Subject: Open-bed fiber laser cutting machine for job shops

Hello,

Our customers are small sheet-metal shops that want to stop buying in cut blanks. Please design an open-bed fiber laser cutting machine, with an operator's console at its front right. It cuts flat sheet up to 3,000 x 1,500 mm with a 1.5 kW source. We expect to sell 200 a year.

The table must hold a full 20 mm steel sheet, about 710 kg, though 1.5 kW is meant for thinner work. Sheets are laid on from any side, no higher than 700 mm above the floor. Rapid travel should reach 65 m/min in both directions, with 0.6 g of acceleration. Positions should be true to 0.1 mm per metre and repeat within 0.05 mm. The head must lift 75 mm clear of a 20 mm sheet, because cut parts tip up, and must not sink when the power fails.

The machine and console share a bay 5.4 m long and 3.8 m wide, including everything that moves during cutting. Nothing may stand above 2.0 m. The forklift takes 3 t. The floor is plain concrete; keep the pressure under the feet below 0.5 MPa. The site is a screened laser area that the user guards.

Each site has 400 V three-phase with 13 kW for the machine, nitrogen at 20 bar, chilled water at 5 bar and shop air at 6 bar. Gas and the head's water come in 8 mm tube, the source's water in 12 mm hose. The extractor draws 3,000 m³/h at up to 3 kPa; we want at least 0.4 m/s down through the table around the cut. Scrap must come out from the sides without the table being taken apart.

This is a keenly priced machine, so cost matters a great deal. Your shop works in sheet metal, welded steel and machining, and this volume pays for no press tools or moulds of your own.

Regards

The designer's answer:

**What the sheet and the bay demand**

A 3,000 x 1,500 x 20 mm sheet weighs 3 x 1.5 x 0.02 x 7,850 = 706 kg, so the table carries 7,000 N. The other hard cases are a gantry running into its stops at full speed, and hard acceleration that must not twist it.

Moving the sheet under a fixed beam would need 3 m of sheet plus 3 m of travel. That is 6 m in a 5.4 m bay, with 710 kg to accelerate. So the sheet lies still and a gantry runs along the bed, with a carriage across it and an upright slide for the head.

**Three metres of fast travel**

A 32 mm ball screw over 3.2 m whirls at about 15.1 x 28 / 3,200² x 10⁷ = 410 rpm. At 65 m/min and a 32 mm lead it would have to turn at 2,030. Racks have no such limit. I use module 2 racks, 30-tooth pinions and 5:1 planetary reducers. A 2,000 rpm motor then gives 400 x π x 60 mm = 75 m/min.

Driving the gantry from one side would put its inertia half a span from the rack: 225 kg x 5.9 m/s² x 1.0 m = 1.33 kN·m, or up to 4.4 kN on guide blocks 300 mm apart. So each side has its own 1.5 kW servo.

- **Y:** gantry, carriage and slide are estimated at 225 kg. Each rotor adds ½ x 2.2 x 0.0325² x 25 / 0.03² = 32 kg, so I count 300 kg. Rated thrust is 2 x 7.2 x 5 x 0.95 / 0.03 = 2,280 N, which gives 0.77 g before friction.
- **X:** a 1 kW servo gives 760 N for about 90 kg, rotor included: 0.86 g.

At three times rated torque a Y reducer delivers 7.2 x 3 x 5 x 0.95 = 103 N·m against its 105. That is too close, so the Y drives must be capped at 2.5 times.

**Stopping what moves**

At rapid the gantry carries ½ x 300 x 1.26² = 238 J. Two 150 J dampers wait at each end, 55 mm beyond the range. Peak thrust brakes the gantry in about 35 mm, so normally it never touches them. X has only 10 mm of overrun and does reach its bumpers: 71 J against two of 40 J. That holds only with the drives off. Pushing on at peak thrust, they add 2,280 N x 15 mm = 34 J on X, and 62 J to the Y damper at the carriage's end, which then takes 199 J. Both kinds must be larger before release.

**A light beam**

A steel box of 160 x 150 x 8 would weigh 70 kg at this length and need welding, stress relief and paint. An aluminium extrusion of the same outline, with two crossed ribs, weighs about 48 kg. Under 65 kg of carriage and slide it sags 638 x 1,880³ / (48 x 69,000 x 27 x 10⁶) = 0.05 mm, which the height control follows. Its die is the one special tool, and it belongs to the extruder.

One size 25 rail lies on top of the beam and one on its front. The steel rack is pinned only near its middle, so the aluminium can grow under its ends.

**Height of the nozzle**

Z travels 120 mm. The nozzle rises to 727 mm above the floor; a 20 mm sheet on the slats ends at 635, which leaves 92. At the bottom it reaches 8 mm below new slat tips. That serves worn slats, and also means that a wrong command can hit them, so the controller needs a lower limit that follows their wear.

What does not rise with the nozzle has to clear tipped parts too. So the carriage's front plate ends at 710 mm, and the head cover's two front prongs at 715; prongs down to 655 would leave only 20 mm over the sheet. The Z stops are sleeves of 14 mm, which fit above the plate's lower edge and leave the slide 7.5 mm of overrun there. Sleeves of 20 mm would leave 1.5.

A 16 x 10 ball screw with a 400 W servo gives 1.27 x 0.9 x 2π / 0.01 = 718 N for about 10 kg. A ball screw runs back under load, so the motor has a spring-applied brake.

**A bed that stays straight**

Each side is a ladder of 150 mm wide steel tubes: 120 high above, 80 high below, with six posts between. The posts stand at most 1,200 mm apart, centre to centre. With the carriage at one end, the gantry puts 1.35 kN on that side and bends the top tube there by about 0.03 mm.

Rail and rack share one pad, welded on with 4.5 mm of stock. The whole bed is stress-relieved at 600 °C and only then milled, so welding stress does not bend the finished seats. Posts, cross tubes and the long tubes' caps have vents for the furnace.

**Slats, smoke and scrap**

Sixty-eight loose slats stand in slots in four carriers. The carriers rest on cross members 735 mm apart. The most loaded carrier takes 0.77 N/mm; at its slots 6 x 45 mm is left, so the stress is 0.77 x 735² / 8 / 2,025 = 26 MPa. A cross member sees 1,715 x 1,560 / 8 / 9,375 = 36 MPa.

Drawing air through the whole table would give about 0.15 m/s. I divide it into three zones of 1,200 mm and open only the one under the head: 0.833 m³/s / (1.2 x 1.56) = 0.445 m/s. The fume ducts run along both sides and also carry the cross members. Air cylinders move the dampers from below the ducts, out of the sparks.

Funnels drop scrap into three carts that roll out sideways under the frame. The front one leaves to the left, away from the console.

**Fiber, hoses and the console**

Laser source, drives and computer sit in the console, which keeps their weight off the gantry. Cables cross the bed in a steel conduit and reach the head through three drag chains. The fiber bends at 172, 225 and 150 mm in them; I allow nothing under 150.

The Y chain has 42 links. At the rear end of the range its loop stays 33 mm inside its tray. The X chain loops out to the right, up to 485 mm past the bed's side. At the front end of the range it passes 527 mm behind the console.

The stop button cuts laser enable and brakes the axes. After 0.3 s it removes drive torque and closes the Z brake. A socket in the console's back takes a two-channel contact from the laser area's door. It is in series with the button, so an open door does the same, and the machine stays off until a contact is plugged in.

**Shapes for two hundred a year**

Frame parts are sawn tube and bar, or laser-cut plate. Covers are 2 mm sheet, laser-cut, folded and powder-coated, in lengths that come off singly, on the left once the chain tray is off. The carriage's main plates are milled from 6061. Rails, racks, reducers, servos, ball screw, cutting head, source, chains and bellows are bought.

**Putting it together and keeping it running**

1. Weld, relieve, mill and paint the bed; fit dampers, slats and feet.
2. Fit Y rails and racks, then seats and beam.
3. Fit X rails, carriage and drives; set each mesh by the slots of its drive plate.
4. Fit the Z axis and head.
5. Fit covers, bellows, trays and chains; lay the fiber first.
6. Roll in the carts, connect the console and tune.

Slats lift out by hand. One oiler feeds racks, guide blocks and ball nut.

**Check against the brief**

- Cutting area 3,000 x 1,500 mm, 1.5 kW: met.
- 710 kg sheet: met, 36 of S235's 235 MPa at most in the table members worked here.
- Laying height up to 700 mm: met, 615 mm at the slats and 650 over the bellows. From any side: missed. The parked gantry closes the rear, and the last 80 mm of a full sheet must slide under the head cover. The console stands far enough forward to leave 160 mm beside the sheet to steer it in; 0.4 m further back it would close part of the right. At the rear the bed and Y travel must grow by 150 mm, which leaves 70 there. The gantry still closes the rear: are three sides enough for you?
- Rapid 65 m/min: met, 75. Acceleration 0.6 g: met by calculation, 0.67 on Y with the carriage at one end.
- Accuracy and repeatability: to be tested. Feedback is on the motors, so reducer play and rack errors count in full. At the pinion 0.05 mm is 5.7 arcminutes for reducer and mesh together, so their play must be specified before they are bought.
- Lift over a 20 mm sheet: met. The nozzle clears it by 92 mm, the head cover by 80 and the carriage's front plate by 75.
- Head held without power: to be tested. The brake needs 98 N x 10 mm / 2π = 0.16 N·m.
- Bay: met, 4.85 x 3.44 m of 5.4 x 3.8, and 5.00 m long with the longer bed. Height: met, 1.79 of 2.0 m with the head raised.
- Mass: 2.63 t estimated against the forklift's 3 t, to be weighed.
- Floor pressure: met under the bed, 0.26 of 0.5 MPa with only four of eight feet bearing. Missed under the console: its rubber feet are rounded to a 24 mm face, which makes 0.92 MPa if 170 kg is shared evenly. They need 60 mm steel plates under them, for 0.15 MPa, and the console has to be weighed.
- 13 kW: met at rated load. Source 6.2, servos 4.4 / 0.85 = 5.2, controls 0.3, together 11.7.
- Supplies: met, with unions for 8 mm tube and 12 mm hose. The regulator for shop air is on the frame, behind the right skirt, so its union for 8 mm tube hangs just below the skirt's edge, where a hand reaches it with the skirt on.
- Air speed: 0.445 m/s before leaks, to be tested. The outlets run at 37 m/s and the inlets at 28, which takes about 0.8 + 1.3 of the extractor's 3 kPa.
- Scrap from the sides: met for all that falls into the carts. Each funnel has a flat rim 40 to 66 mm wide round its opening, where some slag stays until it is swept in. That rim has to slope as well.
- No press tools or moulds in house: met. Price: not costed; that must follow, against a target price from you.

Two more weak spots remain. The X chain sweeps through open space beside the bed, behind the console, so nobody may stand there. A light curtain has to close off that strip, its rear end and the gap behind the console too, and stop the axes through the safety relay until someone outside, with the whole strip in view, resets it by hand. Its distance must be worked out from the stopping time. The Y reducers have almost no margin at peak: their drives must be capped at 2.5 times rated torque, which gives 86 N·m and still stops the gantry in 42 mm.

The longer bed with its Y travel, the light curtain, the larger bumpers, the plates under the console's feet and the sloping funnel rims still have to be worked out and are not in the model that follows. All of them hold up its release.

design.py (build123d, millimetres) builds the pieces and their assembly, and ends with product, the parts list, where each made piece names the folder of its shop programs. Its other words: bodies: what moves as one, the first standing still; joins: how the copies of a body hold; joints: a tree, each at 0 in the pose drawn; couples: gears, screws, belts and cables; cables: drawn only; order: each copy with the way it comes from, and how far; show: about six seconds of the product at work; slings: cloth or cord fast to two bodies; carries: the load of its use; yearly: how many are made in a year; spec: the ratings, loads, sizes and flows of such a product; drives: what moves each axis; tools: tool points with their payload; unit: two parts of one bought reducer or screw. Part 1 of 6:

FILE: design.py
"""Open-bed fiber laser sheet cutter, 3,000 x 1,500, with its operator's console.

Stock lengths and repeated pieces lie about their own middles. A cover or plate that belongs to one place
has the datum of its group as its origin: the bed's middle, the beam's middle or the console's corner.
"""
import math
from functools import cache

from build123d import *


Y_RANGE, X_RANGE, Z_RANGE, FOCUS_RANGE = (-2050, 950), (-750, 750), (-66, 54), (-12, 12)  # the X chain stays 527 behind the console; the nozzle reaches 8 below new slats
GANTRY_Y, NOZZLE_Z = 790, 673
TRIP, Y_OVERRUN, X_OVERRUN = 3, 55, 10  # beyond a range: to where its switch trips, and to its bumpers; the gantry brakes from rapid in 35

# ---- Body
TOP, BOTTOM, HALF_WIDTH, SHEET = 620, 194, 1175, 2
COVER_X, FRONT_SEAM, REAR_SEAM, REAR = 880, -2040, 1865, 2375
BROW, BROW_R, NOSE, CHIN_Y = (-2330, TOP), 85, (-2425, 270), -2360
UNDER_Y, UNDER_SCREW_Y = 2100, 2150                                 # flanges under the bed
COVER_SCREW_X, CORNER_SCREW_X = (-700, -250, 250, 700), (920, 990)
FRONT_PANEL, FRONT_PANEL_UP, REAR_PANEL, TRIM = (1340, 260, 45), 140, (1660, 410), 1.5
SKIRT_X, SKIRT_SCREW_X, SKIRT_SCREW_OFF, SEAM = 1116, 1140, 18, 0.5
SKIRT_JOINTS = {1: (-1840, -675, 315, 1665), -1: (-1840, -490, 500, 1665)}  # right side, left side
SKIRT_LONG, SKIRT_MID, SKIRT_SHORT, SKIRT_REAR = 1350, 1165, 990, 708
STRAP_W, BRACKET_W, BRACKET_T = 66, 70, 5
BAND_Z, BAND_Y, BAND_R = (240, 485), (-2020, 2330), 110
BUFFER_Y, BUFFER_SCREW_Y, BUFFER_W, BUFFER_H, BUFFER_NOSE, BUFFER_AXIS, RUBBER = (1745, 2040), 1950, 24, 46, 55, 27, 22

# ---- Welded bed
FRAME_Y, TUBE_X, TUBE_W = 2200, 955, 150
TUBE_IN, TUBE_OUT, FRAME_Z = TUBE_X - TUBE_W / 2, TUBE_X + TUBE_W / 2, BOTTOM + SHEET
RAIL_Z, RAIL_PAD, PAD_JOINT, RAIL_PAD_X, RACK_Z, SHOULDER, PAD_STOCK = 535, (19.5, 3640), 40, (908, 998), 548, (6, 5), 4.5
TUBE_TOP, TOP_TUBE_H, LOW_TUBE_H = RAIL_Z - RAIL_PAD[0], 120, 80
LOW_TOP, WALLS = FRAME_Z + LOW_TUBE_H, {"top": 8, "lower": 8, "post": 8, "cross": 6, "leg": 8}
POST_Y, POST_H = (-2000, -1300, -600, 600, 1300, 2000), TUBE_TOP - TOP_TUBE_H - LOW_TOP
DUCT_X, DUCT_W, DUCT_H, DUCT_WALL, DUCT_CAP, SPIGOT = 830, 100, 200, 6, 3, (80, 160, 3, 220)
DUCT_IN, DUCT_Z = DUCT_X - DUCT_W / 2, TOP - SHEET - DUCT_H / 2
ZONE_PITCH, ZONE_TUBE, ZONE_WALL_Z, ZONE_FLANGE, ZONE_RELIEF = 1200, 450, 395, 22, (8, 14)
ZONES, DUCT_BOTTOM = (-ZONE_PITCH, 0, ZONE_PITCH), DUCT_Z - DUCT_H / 2
FUNNEL_X, FUNNEL_RISE, FUNNEL_T, FUNNEL_RIM = 398, 132, 3, 40
FUNNEL_BASE = (FUNNEL_X - FUNNEL_RISE, (ZONE_PITCH - FUNNEL_T) / 2 - FUNNEL_RISE)  # their flaps meet each other and the zone walls, and end under the ducts
END_TUBE, END_TUBE_Y, END_TUBE_ROW, COVER_STEP = (150, 100, 6), 1853, 45, 22
CONDUIT, CONDUIT_Y = (60, 80, 2), -694  # the fiber's plug passes it on edge, with its water ports
CONDUIT_Z = FRAME_Z - CONDUIT[1] / 2
BORDER_SCREW_Y, TUBE_CAP, BED_EARTH_Y = (300, 1000, 1700), 4, -1000
FOOT_Y, FOOT_D, FOOT_H, FOOT_CHAMFER, FOOT_THREAD, LEG, LEG_PLATE, STUD = (-2000, -600, 600, 2000), 200, 35, 2, 20, 120, 15, 120
OUTRIGGER, BUFFER_POST, Y_BUMPER, Y_BUMPER_AT = (80, 80, 6, 80), (40, 60), (42, 38), (1085, 596)
OUTRIGGER_TOP = TUBE_TOP - 3 * WALLS["top"]

# ---- Dampers and scrap carts
DAMPER_Y, DAMPER, DAMPER_T, DAMPER_PLAY, DAMPER_LUG, STROKE = (-1100, -350, 1100), (440, 165), 3, 0.2, 30, 30
INLET_D, INLET_COLUMNS, INLET_ROWS, INLET_PITCH, INLET_Z = 25, 6, 5, 30, 506
BUSH, BUSH_Y, BUSH_Z = (10, 3.6, 20, 2), 190, 491  # shank, its length, flange, its thickness
CYLINDER, CYLINDER_Y, CYLINDER_SCREW_X, AIR_PORT_Y, PISTON_D, ROD_D, ROD_END_H = (44, 70, 32), 70, 16, 25, 20, 8, 20
AIR_VALVES, AIR_VALVES_Y = (44, 130, 50), -950
AIR_INLET, AIR_PLATE = (1088, -1150, 170), (80, 106)  # the shop air's union, below the skirt's edge, and its plate
SCRAP_TRAY, CASTOR_H, CASTOR_AT, WHEEL, CART_WAYS, CART_PULL = (720, 430, 100), 84, (600, 385), (63, 25), (-1, 1, 1), 1900  # the front cart leaves to the left, away from the console
CART_HANDLE, CART_HANDLE_Z, HANDLE_TUBE, HANDLE_BEND = (1155, 150), 125, (20, 2), 50
RUNNER_H, RUNNER_PLAY, RUNNER_STOP, RUNNER_FLARE = 60, 8, 38, (760, 870, 30)

# ---- Slat table
FIELD_X, FIELD_Y = 775, 1775
SLAT_PITCH, SLATS, SLAT_T, SLAT_Z, SLAT_TEETH, TOOTH_H = 52.5, 68, 3, (545, 615), 30, 22
CROSS_Y = [-1370 + 14 * SLAT_PITCH * k for k in range(5)]
SLAT_Y = [CROSS_Y[0] + SLAT_PITCH * (k - 7.5) for k in range(SLATS)]
CROSS_T, CROSS_Z, CARRIER_X, CARRIER_T, CARRIER_Z = 10, (470, 605), (-675, -225, 315, 675), 6, (500, 595)
LAP_PLAY, SLAT_PLAY = 0.6, 0.8

# ---- Profile guides, to the HG series: rail width, height, screw, counterbore depth, pitch; block width, height, length, holes, thread, thread depth
HG30 = dict(w=28, h=26, m=8, sink=12, pitch=80, bw=60, bh=45, bl=97, holes=40, bm=8, deep=10)
HG25 = dict(w=23, h=22, m=6, sink=9, pitch=60, bw=48, bh=36, bl=84, holes=35, bm=6, deep=8)
HG15 = dict(w=15, h=15, m=4, sink=5.3, pitch=60, bw=34, bh=28, bl=61, holes=26, bm=4, deep=5)
Y_RAIL, X_RAIL, Z_RAIL = (3600, 45), (1760, 29), (300, 5)  # length, screws
RAIL_X, RAIL_MID, Y_BLOCKS = 940, 240, (-150, 150)

# ---- Rack drives
MODULE, PINION_TEETH, RACK, RACK_SCREW, RATIO = 2, 30, 24, 14, 5
PINION_R, TOOTH_PITCH = MODULE * PINION_TEETH / 2, MODULE * math.pi
Y_RACK_TEETH, X_RACK_TEETH, RACK_X = 520, 260, 1000
DRIVE_X, DRIVE_PLATE, DRIVE_SCREWS, REDUCER_H, SHAFT_D, SHAFT_L = RACK_X + PINION_R, (112, 210, 10), (35, 85), 115, 22, 60
DRIP = (PINION_R, 60)  # from the pinion's axis to the hole that an oil line ends in, over the rack's teeth
REDUCER_PCD, MOTOR_PCD, MOTOR_W, MOTOR_FLANGE, Y_MOTOR_L, X_MOTOR_L = 100, 145, 130, 12, 160, 140

# ---- Gantry; y from the beam's middle
SEAT_X, SEAT_Y, SEAT_BASE_T, SEAT_WALL, SEAT_END, SEAT_TOP_T, BEAM_Z = (885, 1110), 210, 20, 20, 6, 15, (720, 870)
SEAT_Z = RAIL_Z + HG30["bh"]
SEAT_FLOOR, SEAT_ROOF = SEAT_Z + SEAT_BASE_T, BEAM_Z[0] - SEAT_TOP_T
SEAT_SCREW_Y, SEAT_DOWEL_Y, END_SCREWS, SEAT_OIL_Y = (-122, 122), 170, [(-60, 688), (60, 688)], 80
BUMPER_Y = [GANTRY_Y + end + s * (SEAT_Y + SHEET + Y_OVERRUN + Y_BUMPER[1]) for end, s in zip(Y_RANGE, (-1, 1))]  # the faces of their posts
SWITCH_L, SWITCH_GAP, Y_SWITCH, DOG, FLAG_T = 68, 2, (TUBE_OUT + 10, 180), (20, 100, 45), 10  # the Y switches are set and changed from below
DOG_TOP, STOP_SLEEVE, GUARD_X, GUARD_Y, GUARD_Z, GUARD_SCREWS = 538, (14, 16), (RACK_X + 6, DRIVE_X + 42), 40, 543, [(1040, y) for y in (-54, 54)]
DOG_Y = [GANTRY_Y + end + s * (Y_SWITCH[1] + TRIP + DOG[1] / 2) for end, s in zip(Y_RANGE, (-1, 1))]
BEAM_X, BEAM_Y, LIP_Y, LIP_T, LAND = 955, 80, 104, 14, 3
BEAM_SCREWS, BEAM_DOWELS = [(x, y) for x in (918, 942) for y in (-92, 92)], [(897, y) for y in (-92, 92)]
TOP_RAIL_Y, FRONT_RAIL_Z, X_RACK_Y, X_BLOCKS, X_SWITCH, X_DOG = -68, 775, 9, (-60, 60), (80, -31), 842
X_BUMPER, X_BUMPER_Y, X_BUMPER_UP, X_BUMPER_PITCH, X_STOP_BLOCK, X_STOP_SCREWS = (25, 35), 46, 13, 30, (50, 60, 24), [(32, -13), (32, 13)]
STRIKER, STRIKER_SCREW_X = (60, 60, 32), (-16, 16)
Y_BELLOWS_X, Y_BELLOWS_W, Y_BELLOWS_Z, Y_PLEATS, FRAME_SCREW, FRAME_SCREW_Z, CLOTH = 997, 258, (TOP, 650), (50, 62), 40, 591, 1.5
GUIDE_TABS, GUIDE_TAB_H = ((885, 905), (1108, 1114)), 8  # they run between the side border and the skirt
X_BELLOWS_Y, X_BELLOWS_Z, X_PLEATS, PLEAT = (-142, 72), (723, 932), 24, 35
EAR_SCREWS, END_FRAME_SCREWS = [(-85, 942), (25, 942)], [(-123, 760), (-85, 913), (55, 913)]
RIGHT_PLATE_T, LEFT_PLATE_T = 20, 5
BOX_X, BOX_Y, BOX_Z, BOX_R, BOX_TAB_AT = -1290, (-32, 230), (630, 935), 22, (180, 722)
PILLAR, PILLAR_AT, PLATE_WINDOW, PLATE_WINDOW_AT = 16, [(150, 916), (0, 700)], (128, 156), (148, 818)
X_TRAY_T, X_GUARD_TOP, DUCT_FRONT = 3, 896, 98
X_TRAY_Y, X_TRAY_SCREW_X, X_TRAY_SCREW_Z, DUCT_END, DUCT_TOP, DUCT_SCREW_X = 226, (-900, -450, 0, 450, 900), 840, -265, 900, (-1050, -330)
OILER_AT, OILER, HUB = (26, 820), (96, 150, 100), (44, 90, 26)
GANTRY_HUB_AT, METER, METER_AT = (-780, 766), (24, 70, 22), {"beam": (-560, 766), "carriage": (-88, 990), "mast": (-50, 1085)}

# ---- Drag chains: width, height, bend radius, links, end bracket, its screws from the end pin and from the middle
Y_CHAIN = dict(w=100, h=44, r=180, links=42, open=0.4)
X_CHAIN = dict(w=130, h=60, r=225, links=31, open=0.08)
Z_CHAIN = dict(w=82, h=55, r=150, links=10, open=0.06)
CHAIN_WALL, CHAIN_END, CHAIN_SCREW, CHAIN_SCREW_OFF = 4, 52, 34, 24  # each side is two plates that overlap
Y_CHAIN_X, Y_TRAY_Z, Y_CHAIN_FIXED, Y_CHAIN_MOVING = -1234, 285, 580, 205
Y_CHAIN_BEND = 1660  # the loop stands so far forward that it stays over its tray from bumper to bumper
Y_TRAY_X, Y_TRAY_Y, Y_TRAY_H, HOSE_PITCH = (-1293, -1178), (-2020, *SKIRT_JOINTS[-1][1:3], 2370), 60, 24
TRAY_SLOT, TRAY_SLOT_AT, GROMMET_R = (94, 110), (Y_CHAIN_X, -340), 12
TRAY_LID_END, TRAY_LID_FLANGE, TRAY_LID_SCREWS = 520, 22, [(y, Y_TRAY_Z + Y_TRAY_H - 12) for y in (-1900, -750, 400)]
Y_CHAIN_SHELF = Y_TRAY_Z + 2 * Y_CHAIN["r"] + Y_CHAIN["h"]  # its end hangs under the shelf
X_CHAIN_Y, X_TRAY_Z, X_CHAIN_BEND, X_CHAIN_FIXED, X_CHAIN_MOVING = 155, 800, 1030, -205, 96
X_CHAIN_SHELF = X_TRAY_Z + 2 * X_CHAIN["r"]
CLIP_D, CLIP_WALL, CLIP_W, CLIP_REACH, CLIP_ROW, BUNDLE_Y = 11, 1.5, 10, 18, (6, 300), 115  # under the X trays, for the leads to the right seat
Z_CHAIN_BEND, Z_CHAIN_FIXED, Z_CHAIN_MOVING = 1585, 1372, 1372

# ---- Carriage and Z slide; y from the beam's middle
CARRIAGE_X, PLATE_T, CHEEK_T, FRONT_PLATE_Z, CARRIAGE_REAR = 108, 16, 6, (710, 1055), 235
PLATE_BACK, DECK_Z = -BEAM_Y - HG25["bh"], BEAM_Z[1] + HG25["bh"]
PLATE_FACE, DECK_TOP, CHEEK_X = PLATE_BACK - PLATE_T, DECK_Z + PLATE_T, CARRIAGE_X + CHEEK_T
DECK_SCREW_X, DECK_DOWEL_X, POST_SCREWS = (-90, -30, 30, 90), (-75, 75), [(x, 190) for x in (-70, 0, 70)]
CHEEK_SCREWS = [(PLATE_BACK - PLATE_T / 2, z) for z in (735, 850, 1000)] + [(y, DECK_Z + PLATE_T / 2) for y in (-85, 135, 210)]
Z_RAIL_X, Z_RAIL_MID, Z_BLOCKS, Z_SWITCHES, Z_STOP_X, Z_STOP_Z, Z_DATUM_Z = 60, 873, (828, 928), [(90, 935), (90, 1035)], 72, (717, 1030), (735, 1010)
DECK_OIL_Y, OIL_HOLE, X_STOP_X = (TOP_RAIL_Y, -107), 12, X_RANGE[1] + X_OVERRUN + CARRIAGE_X + X_BUMPER[1]
FLAG_W, FLAG_Z, FLAG_SCREWS = 16, (Z_SWITCHES[0][1] - Z_RANGE[1] - TRIP, Z_SWITCHES[0][1] - Z_RANGE[0] + TRIP), [(Z_SWITCHES[0][0], z) for z in (890, 960)]
SCREW_Y, SCREW_D, LEAD = PLATE_FACE - 25, 16, 10
FIXED_END_Z, FREE_END_Z, SUPPORT_SCREW, COUPLING_Z, COUPLING = (975, 1000), (735, 755), 23, 1017, (30, 35)
NUT_BLOCK, NUT_TOP, NUT_PCD, NUT_SCREWS = (56, 40), 880, 38, [(x, z) for x in (-22, 22) for z in (847, 861)]
SLIDE_X, SLIDE_Z, SLIDE_T, SLIDE_CHANNEL, SLIDE_BACK = 100, (765, 978), 12, 72, SCREW_Y - 20.5
SLIDE_FACE, BLOCK_FACE = SLIDE_BACK - SLIDE_T, PLATE_FACE - HG15["bh"]
MOUNT_T, MOUNT_SCREW_X, Z_MOTOR_PCD, Z_MOTOR_L = 12, 45, 70, 140
MOUNT_TOP = FRONT_PLATE_Z[1] + MOUNT_T
MAST_T, MAST_SCREWS, POST_T = 5, [(x, z) for x in (-60, 60) for z in (905, 966)], 5
MAST_WINDOW, MAST_WINDOW_AT = (62, 64), (0, Z_CHAIN_MOVING - CHAIN_END - 36)
Z_CHAIN_BACK = SLIDE_FACE + 2 * Z_CHAIN["r"] + Z_CHAIN["h"]
VALVE_AT, VALVE, CARRIAGE_HUB_AT, LID_SCREWS = (-45, 1090), (80, 120, 60), (55, 1090), [(x, z) for x in (-90, 90) for z in (990, 1200)]
OPTICAL_AXIS, HEAD_H, HEAD_HOLES, LUG_T = 75.5, 364, [(x, z) for x in (-50, 50) for z in (111, 189)], 11  # the cutting head's standard face
HEAD_Y, AMPLIFIER_SCREWS = SLIDE_FACE - OPTICAL_AXIS, (147, 183)

# ---- Head cover
HOOD_X, HOOD_TOP, HOOD_REAR, HOOD_BROW, HOOD_KNEE, HOOD_TOE, HOOD_ARCH = CHEEK_X + SHEET, 1380, 237, -275, (-345, 1035), (-324, 715), (-146, 956)
HOOD_NOTCH, HOOD_SLOT, HOOD_PRONG, HOOD_SCREWS, NAME_PLATE, NAME_PLATE_AT = (26, 835), 46, 50, [(-90, 970), (200, 970)], (340, 235, 22), (30, 1118)

# ---- Console; from its front left corner
CONSOLE_AT, CONSOLE_W, CONSOLE_D, CONSOLE_TOP, CONSOLE_FLOOR, FLOOR_T = (1345, -2310), 790, 590, 1350, 21, 6
LEDGE, FACE_LEAN, CONSOLE_BACK, WAIST, HIP_Z, BACK_SEAM = (-50, 910), 17, 625, (485, 900), 770, 110
DOOR, DOOR_AT, DOOR_LAP, HINGE_AXIS, HINGE_Z, HINGE_SCREWS, LOCK_AT = (710, 700), (395, 410), 11, (754, -11), (190, 620), (18, -32), (85, 420)
DOOR_GAP, GASKET, SHELF_Z, SHELF_HOLE, SHELF_HOLE_AT, DRAINS = 3, (8, 4.5), 762, (50, 36), (700, 365), [(120, 300), (420, 120)]
DRAWER_Z, DRAWER_OPENING, DRAWER_FRAME, DRAWER_W, DRAWER_D, DRAWER_PULL, HANDLE_W = 840, (742, 80), (790, 116, 4), 710, 300, 220, 116
SLIDE_MID, SLIDE_SCREWS = 170, (-110, 110)
MONITOR_AT, MONITOR, KEYPAD_AT, KEYPAD, BUTTONS_AT, BUTTONS = (270, 240), (475, 285), (640, 310), (240, 140), (640, 155), (250, 125)
STOP_AT, START_AT, KEY_AT, USB_AT, BUTTON_HOLE = (-88, 28), (-5, 28), (72, 24), (-35, -33), 22.5  # on the button plate
LAMP_AT, LAMP_H, LAMP_PCD = (655, 265), 240, 76
BREAKER_AT, BREAKER, OUTLET_AT, FAN_AT, VENT, ENTRY_AT, ENTRY, INLET_AT = (190, 645), (250, 130), (150, 190), (160, 190), (200, 200), (440, 62), (220, 60), (110, 130)
PLATE_RAIL_Z, BACK_PLATE, BACK_PLATE_X, PLATE_RAIL_H, SLIDE_RAIL_H, BAR_T = (260, 720), (650, 560, 4), 310, 20, 40, 25
WATER_UNIONS, WATER_BOSS, CHILLER_AT, DOOR_CONTACT_AT, UNION_THREAD = [(280, 100), (330, 100)], (30, 10), (110, 56), (150, 56), {8: 16, 12: 22}  # threads by the hose's diameter
BACK_PLATE_Y = CONSOLE_D - SHEET - BAR_T - BACK_PLATE[2]
EARTH_AT = {"floor": (700, 80), "gantry": (190, 728), "carriage": (-85, 130), "slide": (-88, 925), "plate": (330, 310), "door": (660, 120)}
SWITCHGEAR = {  # width, height, depth, and places on the back plate
    "Servo drive": ((90, 160, 180), [(150, 585), (250, 585), (350, 585)]), "Z servo drive": ((50, 160, 170), [(435, 585)]),
    "Power supply": ((60, 125, 115), [(505, 585)]), "Contactor": ((55, 85, 95), [(567, 585), (626, 585)]), "Safety relay": ((45, 100, 115), [(682, 585)]),
    "Terminal strip": ((240, 50, 45), [(225, 380)]), "Motion controller": ((130, 110, 45), [(430, 380)]), "Branch breakers": ((130, 85, 70), [(600, 262)]),
    "Signal terminals": ((200, 50, 45), [(215, 262)])}
EAR = 17
BOARD, BOARD_T, BOARD_HOLES, BOARD_AT, STANDOFF = (120, 80), 1.6, (54, 34), (600, 380), 10
BOARD_INLET, BOARD_INPUTS, BOARD_OUTLETS = (-50, 18), (-50, -14), [(50, y) for y in (21, 7, -7, -21)]  # the middles of its sockets
SOURCE, SOURCE_AT, CONSOLE_FEET = (440, 380, 130), (420, 398), [(x, y) for x in (45, 745) for y in (45, 545)]

# ---- Screws: pitch, clearance hole, head and counterbore diameters
PITCH = {3: 0.5, 4: 0.7, 5: 0.8, 6: 1, 8: 1.25, 10: 1.5, 12: 1, 20: 2.5}
CLEAR = {3: 3.4, 4: 4.5, 5: 5.5, 6: 6.6, 8: 9, 10: 11}
CAP_HEAD, BUTTON_HEAD = {3: 5.5, 4: 7, 5: 8.5, 6: 10, 8: 13, 10: 16}, {3: 5.7, 4: 7.6, 5: 9.5, 6: 10.5}
SINK, LEAD_IN = {4: 7.5, 5: 9.5, 6: 11.5, 8: 14}, 0.8
CLINCH_HOLE, BUFFER_NUT_HOLE, DOWEL_FIT = 5.4, 8.7, 0.03  # for M4 and M6 press nuts; a dowel's holes are reamed so much under in one piece, and over in the other

X, Y, Z = Vector(1, 0, 0), Vector(0, 1, 0), Vector(0, 0, 1)
CUT = Mode.SUBTRACT
BOTH = (1, -1)


# ======== Sketches and features that the pieces share

def contour(corners):
    """A sketch through (u, v) corners; a third number rounds the corner."""
    ends = []
    for k, corner in enumerate(corners):
        before, here, after = (Vector(*c[:2]) for c in (corners[k - 1], corner, corners[(k + 1) % len(corners)]))
        if len(corner) < 3:
            ends.append([here])
            continue
        a, b = (before - here).normalized(), (after - here).normalized()
        half, r = math.acos(a.dot(b)) / 2, corner[2]
        ends.append([here + a * (r / math.tan(half)), here + (a + b).normalized() * (r / math.sin(half) - r), here + b * (r / math.tan(half))])
    edges = [Edge.make_three_point_arc(*e) for e in ends if len(e) == 3] + [Edge.make_line(ends[k - 1][-1], e[0]) for k, e in enumerate(ends)]
    face = Face(Wire(edges))
    return face if face.normal_at().Z > 0 else -face


def oblong(w, h, r=0, at=(0, 0)):
    return contour([(at[0] + u * w / 2, at[1] + v * h / 2, *([r] if r else [])) for u, v in ((-1, -1), (1, -1), (1, 1), (-1, 1))])


def folded(path, t):
    """The section of a sheet with one face along path, and its metal to the left (t > 0) or right. A third number is the inside radius, else one thickness."""
    points = [Vector(*p[:2]) for p in path]
    ways = [(b - a).normalized() for a, b in zip(points, points[1:])]
    near, far = [], []
    for k, p in enumerate(points):
        a, b = ways[max(k - 1, 0)], ways[min(k, len(ways) - 1)]
        q = p + Z.cross(a + b) * (t / (1 + a.dot(b)))
        r = path[k][2] if len(path[k]) > 2 else abs(t)
        radii = ([], []) if k in (0, len(points) - 1) else ([r + abs(t)], [r]) if a.cross(b).Z * t > 0 else ([r], [r + abs(t)])
        near.append((p.X, p.Y, *radii[0]))
        far.append((q.X, q.Y, *radii[1]))
    return contour(near + far[::-1])


def prism(sketch, along, a, b, mode=Mode.ADD):
    """Extrudes sketches from a to b along "x" (drawn in y, z), "y" (x, z), "z" (x, y) or a plane's normal."""
    plane, a, b = (Plane.XZ, -a, -b) if along == "y" else (Plane.YZ if along == "x" else Plane.XY if along == "z" else along, a, b)
    extrude([plane.offset(min(a, b)) * face for face in (sketch if isinstance(sketch, list) else [sketch])], amount=abs(b - a), dir=plane.z_dir, mode=mode)


def block(x0, x1, y0, y1, z0, z1, mode=Mode.ADD):
    with Locations(((x0 + x1) / 2, (y0 + y1) / 2, (z0 + z1) / 2)):
        Box(abs(x1 - x0), abs(y1 - y0), abs(z1 - z0), mode=mode)


def rounds(points, way, d, length, mode=Mode.ADD):
    with Locations(*[Plane(p, z_dir=way).location for p in points]):
        Cylinder(d / 2, length, align=(Align.CENTER, Align.CENTER, Align.MIN), mode=mode)


def holes(points, way, d, depth):
    rounds(points, way, d, depth, CUT)


def blind_threads(points, way, m, depth):
    holes(points, way, m, depth)
    holes(points, way, m - PITCH[m] + (0.05 if m == 8 else 0), depth + 3 * PITCH[m])


def counterbores(points, way, m, depth, sink):
    holes(points, way, CLEAR[m], depth)
    holes(points, way, SINK[m], sink)


def pilot_bore(x, y, top, d, depth):
    """An H7 bore down from a face, with its lead-in."""
    turned([(0, top - depth), (d / 2, top - depth), (d / 2, top - LEAD_IN), (d / 2 + LEAD_IN, top), (0, top)], (x, y), CUT)


def turned(profile, at=(0, 0), mode=Mode.ADD):
    """Revolves (r, z) corners about an upright axis."""
    revolve(Pos(*at) * (Plane.XZ * contour(profile)), Axis((*at, 0), (0, 0, 1)), mode=mode)


def box_tube(w, h, wall, along, length):
    prism(oblong(w, h, 2 * wall), along, -length / 2, length / 2)
    prism(oblong(w - 2 * wall, h - 2 * wall, wall), along, -length / 2, length / 2, CUT)


def row(count, pitch):
    return [(k - (count - 1) / 2) * pitch for k in range(count)]


def four(u, v, at=(0, 0)):
    return [(at[0] + a * u, at[1] + b * v) for a in BOTH for b in BOTH]


def bolt_circle(d, at=(0, 0)):
    return four(d / math.sqrt(8), d / math.sqrt(8), at)


def on_x(x, points):
    return [(x, y, z) for y, z in points]


def on_y(y, points):
    return [(x, y, z) for x, z in points]


def on_z(z, points):
    return [(x, y, z) for x, y in points]


def mirrored(part):
    with BuildPart() as p:
        add(part)
        mirror(about=Plane.YZ, mode=Mode.REPLACE)
    return p.part


# ======== Hole patterns that two pieces share

def rail_holes(guide, rail):
    return row(rail[1], guide["pitch"])


def rack_holes(teeth):
    return row(teeth // 20, 20 * TOOTH_PITCH)


def rack_dowel(teeth):
    """One only, between two screws at the middle; the shoulder lines the rack up, and its ends are free to grow"""
    screws = rack_holes(teeth)
    middle = len(screws) // 2
    return (screws[middle - 1] + screws[middle]) / 2


def oil_port(guide):
    """How far above the rail's seat a block takes its oil."""
    return (guide["h"] + guide["bh"]) / 2


def block_holes(guide, middles):
    return [p for m in middles for p in four(guide["holes"] / 2, guide["holes"] / 2, m)]


def rim_holes(size, at=(0, 0)):
    return four(size[0] / 2 - 7, size[1] / 2 - 7, at)


def ear_holes(size, at=(0, 0)):
    return [(at[0], at[1] + s * (size[1] / 2 + EAR)) for s in BOTH]


def chain_holes(across, along):
    return [(across + s * CHAIN_SCREW_OFF, along - CHAIN_SCREW) for s in BOTH]


def swapped(points):
    return [(b, a) for a, b in points]


Y_BLOCK_HOLES = block_holes(HG30, [(RAIL_X, y) for y in Y_BLOCKS])
TOP_BLOCK_HOLES = block_holes(HG25, [(x, TOP_RAIL_Y) for x in X_BLOCKS])
FRONT_BLOCK_HOLES = block_holes(HG25, [(x, FRONT_RAIL_Z) for x in X_BLOCKS])
Z_BLOCK_HOLES = block_holes(HG15, [(s * Z_RAIL_X, z) for s in BOTH for z in Z_BLOCKS])
Z_RAIL_HOLES = [(s * Z_RAIL_X, Z_RAIL_MID + z) for s in BOTH for z in rail_holes(HG15, Z_RAIL)]
X_DRIVE_Y = X_RACK_Y + PINION_R
Y_DRIVE_HOLES, X_DRIVE_HOLES = four(*DRIVE_SCREWS, (DRIVE_X, 0)), four(*DRIVE_SCREWS[::-1], (0, X_DRIVE_Y))
SEAT_TOP_HOLES = [(x, y) for x in (SEAT_X[0] + SEAT_WALL / 2, SEAT_X[1] - SEAT_WALL / 2) for y in SEAT_SCREW_Y]
FRAME_HOLES = [(Y_BELLOWS_X + s * FRAME_SCREW, FRAME_SCREW_Z) for s in BOTH]
SUPPORT_HOLES = [(s * SUPPORT_SCREW, z) for s in BOTH for z in (FIXED_END_Z[0] + 6, FIXED_END_Z[1] - 6, sum(FREE_END_Z) / 2)]
Z_STOPS = [(s * Z_STOP_X, z) for z in Z_STOP_Z for s in BOTH]  # each meets the end of a guide block
Z_DATUMS = [(s * (Z_RAIL_X - HG15["w"] / 2 - 3), z) for s in BOTH for z in Z_DATUM_Z]  # 6 mm pins, which the rails are pushed against
X_STOP_HOLES = [(s * (X_STOP_X + x), X_BUMPER_Y + y) for s in BOTH for x, y in X_STOP_SCREWS]
STRIKER_HOLES = [(s * (CARRIAGE_X - STRIKER[0] / 2 + x), X_BUMPER_Y) for s in BOTH for x in STRIKER_SCREW_X]
SEAT_DOWELS = [(SEAT_X[0] + SEAT_WALL / 2, SEAT_DOWEL_Y), (SEAT_X[1] - SEAT_WALL / 2, -SEAT_DOWEL_Y)]
BUSH_HOLES, CYLINDER_HOLES = [(s * BUSH_Y, BUSH_Z) for s in BOTH], [(s * CYLINDER_SCREW_X, CYLINDER_Y) for s in BOTH]
BUFFER_HOLES = {end: [(SKIRT_SCREW_X, end * BUFFER_SCREW_Y + s * SKIRT_SCREW_OFF) for s in BOTH] for end in BOTH}
MOUNT_HOLES = [(s * MOUNT_SCREW_X, PLATE_BACK - PLATE_T / 2) for s in BOTH]
DECK_HOLES, DECK_DOWELS = ([(x, DECK_Z + PLATE_T / 2) for x in xs] for xs in (DECK_SCREW_X, DECK_DOWEL_X))
HEAD_MOUNT = [(x, NOZZLE_Z + z) for x, z in HEAD_HOLES]
SOURCE_HOLES = four(SOURCE[0] / 2 + EAR, SOURCE[1] / 2 - 40, SOURCE_AT)
BACK_PLATE_HOLES = [(CONSOLE_W / 2 + s * BACK_PLATE_X, z) for s in BOTH for z in PLATE_RAIL_Z]
GANTRY_HUB_HOLES = swapped(ear_holes(HUB, GANTRY_HUB_AT[::-1]))
BEAM_METER_HOLES = swapped(ear_holes(METER, METER_AT["beam"][::-1]))
LAMP_HOLES = bolt_circle(LAMP_PCD, LAMP_AT)
INLET = (80, 80)
FACE = Plane((0, *LEDGE), x_dir=X, z_dir=(0, -math.cos(math.radians(FACE_LEAN)), math.sin(math.radians(FACE_LEAN))))
FRONT_SLOPE = Plane((0, *NOSE), x_dir=X, z_dir=(0, NOSE[1] - BROW[1], BROW[0] - NOSE[0]))
FACE_UNITS = ((MONITOR, MONITOR_AT), (KEYPAD, KEYPAD_AT), (BUTTONS, BUTTONS_AT))
LEFT_UNITS, RIGHT_UNITS = [(BREAKER, BREAKER_AT), (VENT, OUTLET_AT), (ENTRY, ENTRY_AT)], [(VENT, FAN_AT)]
DUCT_HOLES = [(x, X_TRAY_Z + 16) for x in DUCT_SCREW_X]
SERVO_CLIP_X = row(*CLIP_ROW)
BUNDLE_CLIP_X = [x for x in SERVO_CLIP_X if x > METER_AT["beam"][0]]
CLIP_HOLES = [(x, y + CLIP_REACH) for xs, y in ((SERVO_CLIP_X, X_CHAIN_Y), (BUNDLE_CLIP_X, BUNDLE_Y)) for x in xs]


def unit_holes(units):
    return [q for size, at in units for q in rim_holes(size, at)]


def on_face(out, points):
    return [FACE.from_local_coords((u, v, out)) for u, v in points]


def hinge_holes(leaf):
    return [(HINGE_AXIS[0] + HINGE_SCREWS[leaf], z + s * 18) for z in HINGE_Z for s in BOTH]


LOCK_HOLES = [(LOCK_AT[0], LOCK_AT[1] + s * 40) for s in BOTH]
HANDLE_HOLES = [(CONSOLE_W / 2 + s * HANDLE_W / 2, DRAWER_Z) for s in BOTH]


# ======== Welded bed
# The weldment is stress-relieved at 600 C before its pads are milled

def make_top_tube():
    with BuildPart() as p:
        box_tube(TUBE_W, TOP_TUBE_H, WALLS["top"], "y", 2 * FRAME_Y)
    return p.part


def make_lower_tube():
    with BuildPart() as p:
        box_tube(TUBE_W, LOW_TUBE_H, WALLS["lower"], "y", 2 * FRAME_Y)
        holes([(x - TUBE_X, s * UNDER_SCREW_Y, -LOW_TUBE_H / 2) for x in CORNER_SCREW_X for s in BOTH] + [(0, BED_EARTH_Y, -LOW_TUBE_H / 2)], Z, 5, WALLS["lower"])
        holes(on_x(TUBE_W / 2, swapped(ear_holes(AIR_VALVES, (0, AIR_VALVES_Y)))), -X, 4, WALLS["lower"])
    return p.part


def tube_cap(height):
    with BuildPart() as p:
        prism(oblong(TUBE_W - 8, height - 8, 12), "y", 0, TUBE_CAP)
        holes([(0, 0, 0)], Y, 6.5, TUBE_CAP)  # vent
    return p.part


def make_top_tube_cap():
    return tube_cap(TOP_TUBE_H)


def make_lower_tube_cap():
    return tube_cap(LOW_TUBE_H)


def make_post():
    with BuildPart() as p:
        box_tube(TUBE_W - 30, 100, WALLS["post"], "z", POST_H)
        holes([(0, -50, 0)], Y, 6.5, WALLS["post"])  # vent
    return p.part


def make_cross_tube():
    with BuildPart() as p:
        box_tube(100, LOW_TUBE_H, WALLS["cross"], "x", 2 * TUBE_IN)
        holes([(0, -50, 0)], Y, 6.5, WALLS["cross"])  # vent
    return p.part


def make_end_cross_tube():
    with BuildPart() as p:
        box_tube(100, LOW_TUBE_H, WALLS["cross"], "x", 2 * TUBE_IN)
        holes([(x, 0, -LOW_TUBE_H / 2) for x in COVER_SCREW_X], Z, 5, WALLS["cross"])
    return p.part


def make_fume_duct():
    """Each zone has a field of inlets in both ducts. Only those under the head are open, and pass 3,000 m3 an hour at 28 m/s."""
    inlets = [(y + u - STROKE / 2, INLET_Z - DUCT_Z + v) for y in DAMPER_Y for u in row(INLET_COLUMNS, 2 * STROKE) for v in row(INLET_ROWS, INLET_PITCH)]
    with BuildPart() as p:
        box_tube(DUCT_W, DUCT_H, DUCT_WALL, "y", 2 * FRAME_Y)
        holes(on_x(-DUCT_W / 2, inlets), X, INLET_D, DUCT_WALL)
        holes([(-DUCT_W / 2, y + u, z - DUCT_Z) for y in DAMPER_Y for u, z in BUSH_HOLES], X, 6, DUCT_WALL)
        holes([(x, y + v, -DUCT_H / 2) for y in DAMPER_Y for x, v in CYLINDER_HOLES], Z, 5, DUCT_WALL)
        holes([(0, s * y, DUCT_H / 2) for y in BORDER_SCREW_Y for s in BOTH], -Z, 5, DUCT_WALL)
    return p.part


def make_duct_cap():
    with BuildPart() as p:
        prism(oblong(DUCT_W - 4, DUCT_H - 4, 8), "y", 0, DUCT_CAP)
    return p.part


def make_duct_outlet():
    with BuildPart() as p:
        prism(oblong(DUCT_W - 4, DUCT_H - 4, 8), "y", 0, DUCT_CAP)
        prism(oblong(SPIGOT[0] - 2 * SPIGOT[2], SPIGOT[1] - 2 * SPIGOT[2], SPIGOT[2]), "y", 0, DUCT_CAP, CUT)
    return p.part


def make_exhaust_spigot():
    """Takes the extractor's duct. It draws 0.45 m/s down through a bare zone, and more where a sheet lies."""
    with BuildPart() as p:
        box_tube(*SPIGOT[:3], "y", SPIGOT[3])
    return p.part


def make_table_end_tube():
    with BuildPart() as p:
        box_tube(*END_TUBE, "x", 2 * DUCT_IN)
        holes([(x, s * END_TUBE_ROW, END_TUBE[1] / 2) for x in COVER_SCREW_X for s in BOTH], -Z, 5, END_TUBE[2])
    return p.part


def make_cross_member():
    with BuildPart() as p:
        block(-DUCT_IN, DUCT_IN, -CROSS_T / 2, CROSS_T / 2, *CROSS_Z)
        prism([oblong(CARRIER_T + LAP_PLAY, 200, at=(x, SLAT_Z[0] + 100)) for x in CARRIER_X], "y", -CROSS_T, CROSS_T, CUT)
    return p.part


def carrier(y0, y1):
    with BuildPart() as p:
        block(-CARRIER_T / 2, CARRIER_T / 2, y0, y1, *CARRIER_Z)
        prism([oblong(SLAT_T + SLAT_PLAY, 200, at=(y, SLAT_Z[0] + 100)) for y in SLAT_Y if y0 < y < y1], "x", -CARRIER_T, CARRIER_T, CUT)
        prism([oblong(CROSS_T + LAP_PLAY, 200, at=(y, SLAT_Z[0] - 100)) for y in CROSS_Y if y0 - 1 < y < y1 + 1], "x", -CARRIER_T, CARRIER_T, CUT)
    return p.part


def make_front_carrier():
    """Each carrier is two lengths, which meet on the middle cross member"""
    return carrier(-END_TUBE_Y + END_TUBE[0] / 2, CROSS_Y[2])


def make_rear_carrier():
    return carrier(CROSS_Y[2], END_TUBE_Y - END_TUBE[0] / 2)


def make_slat():
    half, height = FIELD_X - 2, SLAT_Z[1] - SLAT_Z[0]
    pitch = 2 * half / SLAT_TEETH
    teeth = [corner for x in row(SLAT_TEETH, pitch) for corner in ((x - 1.5, height), (x + 1.5, height), (x + pitch / 2, height - TOOTH_H))]
    with BuildPart() as p:
        prism(contour([(half, 0), (-half, 0), (-half, height - TOOTH_H), *teeth]), "y", -SLAT_T / 2, SLAT_T / 2)
    return p.part


RAIL_EDGE, RACK_EDGE = RAIL_X + HG30["w"] / 2, RACK_X + MODULE - RACK


def rail_pad(y0, y1):
    """Milled on the welded bed: the seats of rail and rack, each with the shoulder that it is pushed against."""
    (x0, x1), (width, rise) = RAIL_PAD_X, SHOULDER
    with BuildPart() as p:
        prism(contour([(x0, TUBE_TOP), (x1, TUBE_TOP), (x1, RACK_Z), (RACK_EDGE, RACK_Z), (RACK_EDGE, RACK_Z + rise), (RACK_EDGE - width, RACK_Z + rise),
                       (RACK_EDGE - width, RAIL_Z + rise), (RAIL_EDGE, RAIL_Z + rise), (RAIL_EDGE, RAIL_Z), (x0, RAIL_Z)]), "y", y0, y1)
        holes([(RAIL_X, y, RAIL_Z) for y in rail_holes(HG30, Y_RAIL) if y0 < y < y1], -Z, HG30["m"], RAIL_PAD[0])
        blind_threads([(RACK_X - RACK_SCREW, y, RACK_Z) for y in rack_holes(Y_RACK_TEETH) if y0 < y < y1], -Z, 6, 16)
        if y0 < rack_dowel(Y_RACK_TEETH) < y1:
            holes([(RACK_X - RACK_SCREW, rack_dowel(Y_RACK_TEETH), RACK_Z)], -Z, 6 - DOWEL_FIT, 16)
    return p.part


def make_long_rail_pad():
    """Each pad is two lengths, butted and milled in line"""
    return rail_pad(-RAIL_PAD[1] / 2, PAD_JOINT)


def make_short_rail_pad():
    return rail_pad(PAD_JOINT, RAIL_PAD[1] / 2)


def make_switch_dog():
    with BuildPart() as p:
        Box(*DOG)
    return p.part


def make_outrigger():
    with BuildPart() as p:
        box_tube(*OUTRIGGER[:3], "x", OUTRIGGER[3])
    return p.part


def make_buffer_post():
    """Stands in the trough, under the bellows, and leads a bumper's force into the bed."""
    with BuildPart() as p:
        prism(oblong(*BUFFER_POST), "z", OUTRIGGER_TOP, Y_BUMPER_AT[1] + Y_BUMPER[0] / 2)
        blind_threads([(0, -BUFFER_POST[1] / 2, Y_BUMPER_AT[1])], Y, 8, 18)
    return p.part


def make_slag_funnel():
    (a, b), rise, t = FUNNEL_BASE, FUNNEL_RISE, FUNNEL_T
    start, slope, back = 8, rise * math.sqrt(2), t / math.sqrt(2) + 0.2
    with BuildPart() as p:
        prism(folded([(-a - rise, rise), (-a, 0), (a, 0), (a + rise, rise)], t), "y", -b + 5, b - 5)
        prism(folded([(-b - rise, rise), (-b, 0), (b, 0), (b + rise, rise)], t), "x", -a + 5, a - 5)
        for turn, out, half in ((0, a, b), (180, a, b), (90, b, a), (270, b, a)):
            way = X.rotate(Axis.Z, turn)
            edge = [(s, half + s / math.sqrt(2) - back) for s in (start, slope)]
            prism(contour(edge + [(s, -v) for s, v in edge[::-1]]), Plane(way * out, x_dir=way + Z, z_dir=Z - way), 0, t)  # the flaps widen to meet, and their corners are welded
        prism(oblong(2 * (a - FUNNEL_RIM), 2 * (ZONE_TUBE - 50), 10), "z", 0, t, CUT)
    return p.part


def make_zone_wall():
    """Parts two zones, or closes the table's end. The funnels are welded to it, and its flanges to the ducts."""
    top, t, inner, foot = TOP - SHEET - END_TUBE[1], FUNNEL_T, DUCT_IN - ZONE_RELIEF[0], DUCT_BOTTOM + ZONE_RELIEF[1]
    half = [(2 * FUNNEL_X, ZONE_WALL_Z), (2 * FUNNEL_X, DUCT_BOTTOM), (inner, DUCT_BOTTOM), (inner, foot)]
    with BuildPart() as p:
        prism(contour([*half, *[(-x, z) for x, z in half[::-1]]]), "y", -t / 2, t / 2)
        prism(folded([(DUCT_IN, -ZONE_FLANGE), (DUCT_IN, t / 2), (t - DUCT_IN, t / 2), (t - DUCT_IN, ZONE_FLANGE)], t), "z", foot, top)
        prism([oblong(CARRIER_T + 2, 200, at=(x, CARRIER_Z[0] + 99)) for x in CARRIER_X], "y", -t, t, CUT)
    return p.part


def make_cable_conduit():
    """Takes the fiber and the cables across the bed."""
    with BuildPart() as p:
        box_tube(*CONDUIT, "x", 2 * TUBE_OUT)
    return p.part


def make_tray_runner():
    """Leads a scrap cart in by its flared end, and stops it under its funnels."""
    x, y, (start, end, flare) = -SCRAP_TRAY[0], SCRAP_TRAY[1] + RUNNER_PLAY, RUNNER_FLARE
    with BuildPart() as p:
        prism(folded([(x, y - RUNNER_STOP), (x, y), (start, y), (end, y + flare)], FUNNEL_T), "z", -RUNNER_H / 2, RUNNER_H / 2)
    return p.part


def make_skirt_bracket():
    y, top = BRACKET_W / 2, TOP - SHEET
    with BuildPart() as p:
        prism(folded([(y, top), (-y, top), (-y, FRAME_Z), (y, FRAME_Z)], BRACKET_T), "x", SKIRT_X + 2, HALF_WIDTH - 5)
        prism(folded([(SKIRT_X + 2, -y), (TUBE_OUT, -y), (TUBE_OUT, y)], -BRACKET_T), "z", FRAME_Z + 16, TUBE_TOP - 16)  # its foot lies on both tubes
        holes([(SKIRT_SCREW_X, s * SKIRT_SCREW_OFF, FRAME_Z) for s in BOTH], Z, 5, top - FRAME_Z)
    return p.part


def make_air_inlet_plate():
    """Hangs from the lower tube, and holds the shop air's union where a hand reaches it under the skirt."""
    (_, y, z), (w, h) = AIR_INLET, AIR_PLATE
    with BuildPart() as p:
        prism(oblong(w, h, 6, (TUBE_OUT + w / 2, z - 20 + h / 2)), "y", y, y + BRACKET_T)
        holes([AIR_INLET], Y, UNION_THREAD[8] + 0.5, BRACKET_T)
    return p.part


# ======== Dampers and scrap carts

DAMPER_X, LUG_TOP, ROD_Z = DUCT_IN - DAMPER_PLAY, DUCT_BOTTOM - DAMPER_T, DUCT_BOTTOM - CYLINDER[2] / 2
ROD_END_Z = LUG_TOP - DAMPER_T - ROD_END_H


def make_damper():
    """Slides over a field of inlets; drawn shut. Its lug reaches over the funnel to the cylinder, which is out of the sparks under the duct."""
    y, low, play = STROKE / 2, DUCT_BOTTOM + DAMPER_T, 2 * DAMPER_PLAY
    with BuildPart() as p:
        prism(oblong(*DAMPER, 6, (y, low + DAMPER[1] / 2)), "x", DAMPER_X - DAMPER_T, DAMPER_X)
        prism(folded([(DAMPER_X, low), (DAMPER_X, LUG_TOP), (DUCT_X + 12, LUG_TOP)], -DAMPER_T), "y", y - DAMPER_LUG / 2, y + DAMPER_LUG / 2)
        prism([oblong(INLET_D + 1, (INLET_ROWS - 1) * INLET_PITCH + INLET_D, 10, (y + u, INLET_Z)) for u in row(INLET_COLUMNS, 2 * STROKE)]
              + [oblong(STROKE + BUSH[0] + play, BUSH[0] + play, 3, (y + u, z)) for u, z in BUSH_HOLES], "x", DAMPER_X - DAMPER_T, DAMPER_X, CUT)
        holes([(DUCT_X, y, LUG_TOP)], -Z, 5, DAMPER_T)
    return p.part


def make_damper_bush():
    d, length, flange, t = BUSH
    with BuildPart() as p:
        turned([(3.1, 0), (d / 2, 0), (d / 2, length), (flange / 2, length), (flange / 2, length + t), (3.1, length + t)])
    return p.part

def make_damper_cylinder():
    w, length, h = CYLINDER
    with BuildPart() as p:
        prism(oblong(w, h, 3, (0, ROD_Z)), "y", CYLINDER_Y - length / 2, CYLINDER_Y + length / 2)
        rounds([(0, CYLINDER_Y + s * AIR_PORT_Y, DUCT_BOTTOM - h) for s in BOTH], -Z, 11, 10)  # push-in unions
        holes([(0, CYLINDER_Y + AIR_PORT_Y + 0.2, ROD_Z)], -Y, PISTON_D + 0.1, STROKE + 10.4)
        holes([(0, CYLINDER_Y, ROD_Z)], -Y, ROD_D + 0.1, length / 2)
        holes(on_z(DUCT_BOTTOM, CYLINDER_HOLES), -Z, CLEAR[5], h)
    return p.part


def make_damper_rod():
    y = STROKE / 2
    with BuildPart() as p:
        prism(oblong(20, 16, 2, (0, y)), "z", ROD_END_Z, ROD_END_Z + ROD_END_H)
        rounds([(0, y, ROD_Z)], Y, ROD_D, CYLINDER_Y + AIR_PORT_Y - y)
        rounds([(0, CYLINDER_Y + AIR_PORT_Y, ROD_Z)], -Y, PISTON_D, 10)
        holes([(0, y, ROD_END_Z)], Z, CLEAR[5], ROD_END_H)
    return p.part


def make_scrap_tray():
    """Its rim runs 12 under the cross tubes, so that little air is drawn from below."""
    (a, b, h), t = SCRAP_TRAY, FUNNEL_T
    with BuildPart() as p:
        prism(folded([(-a, h), (-a, 0), (a, 0), (a, h)], t), "y", -b + 8, b - 8)
        prism(folded([(-b, h), (-b, 0), (b, 0), (b, h)], t), "x", -a + 8, a - 8)
        holes([(a, s * CART_HANDLE[1], CART_HANDLE_Z - CASTOR_H) for s in BOTH], -X, 6.5, t)  # vents of the handle
    return p.part


def make_cart_handle():
    """Its bar lies at the skirt, 59 below it."""
    (x, y), (d, wall) = CART_HANDLE, HANDLE_TUBE
    with BuildPart() as p:
        with BuildLine() as way:
            FilletPolyline((SCRAP_TRAY[0], -y), (x, -y), (x, y), (SCRAP_TRAY[0], y), radius=HANDLE_BEND)
        with BuildSketch(Plane((SCRAP_TRAY[0], -y, 0), z_dir=X)):
            Circle(d / 2)
            Circle(d / 2 - wall, mode=CUT)
        sweep(path=way.line)
    return p.part


def make_castor_fork():
    top, inner = CASTOR_H - WHEEL[0] / 2, WHEEL[1] / 2 + 0.5
    with BuildPart() as p:
        prism(oblong(70, 50, 5), "z", top - 3, top)
        for s in BOTH:
            prism(contour([(-28, top - 3), (-11, -12, 8), (11, -12, 8), (28, top - 3)]), "y", s * inner, s * (inner + 3))
        rounds([(0, -inner - 6, 0)], Y, 8, 2 * inner + 12)
    return p.part


def make_castor_wheel():
    d, w = WHEEL
    with BuildPart() as p:
        revolve(contour([(4.05, -w / 2), (d / 2, -w / 2, 3), (d / 2, w / 2, 3), (4.05, w / 2)]), Axis.Y)
    return p.part


# ======== Feet: a stud stands in each pad; the nut under the leg levels the bed, and the one inside it locks

def make_leg():
    with BuildPart() as p:
        box_tube(LEG, LEG, WALLS["leg"], "x", LEG)
        holes([(0, 0, -LEG / 2)], Z, FOOT_THREAD + 2, WALLS["leg"])
    return p.part


def make_leg_plate():
    with BuildPart() as p:
        block(-LEG / 2 + 6, LEG / 2 - 6, -LEG / 2 + 10, LEG / 2 - 10, 0, LEG_PLATE)
        holes([(0, 0, 0)], Z, FOOT_THREAD + 2, LEG_PLATE)
    return p.part


def make_foot_pad():
    r = FOOT_D / 2
    with BuildPart() as p:
        turned([(0, 0), (r, 0), (r, FOOT_H - FOOT_CHAMFER), (r - FOOT_CHAMFER, FOOT_H), (0, FOOT_H)])
        holes([(0, 0, 0)], Z, FOOT_THREAD, FOOT_H)
    return p.part


# ======== Covers of the bed

FRONT_PROFILE = [(*BROW, BROW_R), NOSE, (CHIN_Y, BOTTOM), (-UNDER_Y, BOTTOM)]


def make_front_cover():
    step = TOP - COVER_STEP
    with BuildPart() as p:
        prism(folded([(FRONT_SEAM + 65, step), (FRONT_SEAM, step), (FRONT_SEAM, TOP), *FRONT_PROFILE], SHEET), "x", -COVER_X, COVER_X)
        for s in BOTH:
            block(s * FIELD_X, s * COVER_X, FRONT_SEAM - 6, FRONT_SEAM + 65, step - SHEET, TOP, CUT)  # clears the ducts
        holes([(x, FRONT_SEAM + END_TUBE_ROW, step) for x in COVER_SCREW_X], -Z, CLEAR[6], SHEET)
        holes([(x, -UNDER_SCREW_Y, BOTTOM) for x in COVER_SCREW_X], Z, CLEAR[6], SHEET)
    return p.part


def make_front_panel():
    with BuildPart() as p:
        prism(oblong(*FRONT_PANEL), "z", 0, TRIM)
    return p.part


def make_right_corner_skin():
    with BuildPart() as p:
        prism(folded([(FRONT_SEAM, FRAME_SCREW_Z - 15), (FRONT_SEAM, TOP), *FRONT_PROFILE], SHEET), "x", COVER_X + SEAM, HALF_WIDTH - SHEET)
        holes(on_y(FRONT_SEAM, FRAME_HOLES), -Y, CLINCH_HOLE, SHEET)
        holes([(x, -UNDER_SCREW_Y, BOTTOM) for x in CORNER_SCREW_X], Z, CLEAR[6], SHEET)
    return p.part


def make_left_corner_skin():
    return mirrored(make_right_corner_skin())


def skirt_section():
    return folded([(SKIRT_X, BOTTOM), (HALF_WIDTH, BOTTOM), (HALF_WIDTH, TOP), (SKIRT_X, TOP)], SHEET)


def make_right_corner_side():
    joint, start = SKIRT_JOINTS[1][0], FRONT_SEAM + 3
    with BuildPart() as p:
        prism(skirt_section(), "y", start, joint - SEAM / 2)
        prism(contour([(start, TOP - 6), (FRONT_SEAM, TOP - 6), (FRONT_SEAM, TOP), (*BROW, BROW_R + SHEET), (*NOSE, 4), (CHIN_Y, BOTTOM, 4), (FRONT_SEAM, BOTTOM), (FRONT_SEAM, BOTTOM + 6), (start, BOTTOM + 6)]), "x", HALF_WIDTH - SHEET, HALF_WIDTH)
        holes([(SKIRT_SCREW_X, joint - SKIRT_SCREW_OFF, BOTTOM)], Z, CLEAR[6], TOP - BOTTOM)
        holes(on_z(TOP, BUFFER_HOLES[-1]), -Z, BUFFER_NUT_HOLE, SHEET)
    return p.part


def make_left_corner_side():
    return mirrored(make_right_corner_side())


def skirt(length):
    with BuildPart() as p:
        prism(skirt_section(), "y", -(length - SEAM) / 2, (length - SEAM) / 2)
        holes([(SKIRT_SCREW_X, s * (length / 2 - SKIRT_SCREW_OFF), BOTTOM) for s in BOTH], Z, CLEAR[6], TOP - BOTTOM)
    return p.part


def make_long_skirt():
    return skirt(SKIRT_LONG)


def make_middle_skirt():
    return skirt(SKIRT_MID)


def make_short_skirt():
    return skirt(SKIRT_SHORT)


def make_right_rear_skirt():
    joint = SKIRT_JOINTS[1][-1]
    with BuildPart() as p:
        prism(skirt_section(), "y", joint + SEAM / 2, joint + SKIRT_REAR)
        holes([(SKIRT_SCREW_X, joint + SKIRT_SCREW_OFF, BOTTOM)], Z, CLEAR[6], TOP - BOTTOM)
        holes(on_z(TOP, BUFFER_HOLES[1]), -Z, BUFFER_NUT_HOLE, SHEET)
    return p.part


def make_left_rear_skirt():
    return mirrored(make_right_rear_skirt())


def make_right_rear_corner():
    """Closes the rail trough at the rear"""
    with BuildPart() as p:
        prism(folded([(REAR, TOP), (REAR, BOTTOM), (UNDER_Y, BOTTOM)], -SHEET), "x", COVER_X + SEAM, SKIRT_X - 2)
        block(SKIRT_X - 2, HALF_WIDTH, REAR - SHEET, REAR, BOTTOM + 7, TOP)
        holes(on_y(REAR, FRAME_HOLES), -Y, CLEAR[4], SHEET)
        holes([(x, UNDER_SCREW_Y, BOTTOM) for x in CORNER_SCREW_X], Z, CLEAR[6], SHEET)
    return p.part


def make_left_rear_corner():
    return mirrored(make_right_rear_corner())


def make_rear_cover():
    with BuildPart() as p:
        prism(folded([(REAR_SEAM, TOP), (REAR, TOP), (REAR, BOTTOM), (UNDER_Y, BOTTOM)], -SHEET), "x", -COVER_X, COVER_X)
        prism([oblong(SPIGOT[0] + 5, SPIGOT[1] + 5, 8, (s * DUCT_X, DUCT_Z)) for s in BOTH], "y", REAR - SHEET, REAR, CUT)
        holes([(x, END_TUBE_Y + END_TUBE_ROW, TOP) for x in COVER_SCREW_X], -Z, CLEAR[6], SHEET)
        holes([(x, UNDER_SCREW_Y, BOTTOM) for x in COVER_SCREW_X], Z, CLEAR[6], SHEET)
    return p.part


def make_rear_panel():
    with BuildPart() as p:
        prism(oblong(*REAR_PANEL, 4), "z", 0, TRIM)
    return p.part


def make_joint_strap():
    x, z = HALF_WIDTH + TRIM, TOP + TRIM
    with BuildPart() as p:
        prism(folded([(x, BAND_Z[1] + SEAM), (x, z, 2 * SHEET), (SKIRT_SCREW_X - 13, z)], TRIM), "y", -STRAP_W / 2, STRAP_W / 2)
        holes([(SKIRT_SCREW_X, s * SKIRT_SCREW_OFF, z) for s in BOTH], -Z, CLEAR[6], TRIM)
    return p.part


def trim(y0, y1, *radius):
    """The side trim is parted at each joint, so that a skirt comes off with its own length"""
    z0, z1 = BAND_Z
    with BuildPart() as p:
        prism(contour([(y0 + SEAM / 2, z0), (y1 - SEAM / 2, z0), (y1 - SEAM / 2, z1), (y0 + SEAM / 2, z1, *radius)]), "x", 0, TRIM)
    return p.part


def make_front_trim():
    return trim(BAND_Y[0], SKIRT_JOINTS[1][0], BAND_R)


def make_long_trim():
    return trim(-SKIRT_LONG / 2, SKIRT_LONG / 2)


def make_middle_trim():
    return trim(-SKIRT_MID / 2, SKIRT_MID / 2)


def make_short_trim():
    return trim(-SKIRT_SHORT / 2, SKIRT_SHORT / 2)


def make_rear_trim():
    return trim(SKIRT_JOINTS[1][-1], BAND_Y[1])


def side_border(y0, y1):
    with BuildPart() as p:
        block(FIELD_X - DUCT_X, COVER_X - DUCT_X + 3, y0, y1, -SHEET, 0)
        holes([(0, s * y, 0) for y in BORDER_SCREW_Y for s in BOTH if y0 < s * y < y1], -Z, CLEAR[6], SHEET)
    return p.part


def make_front_side_border():
    """Each side border is two lengths"""
    return side_border(FRONT_SEAM + SEAM, 0)


def make_rear_side_border():
    return side_border(0, REAR_SEAM - SEAM)
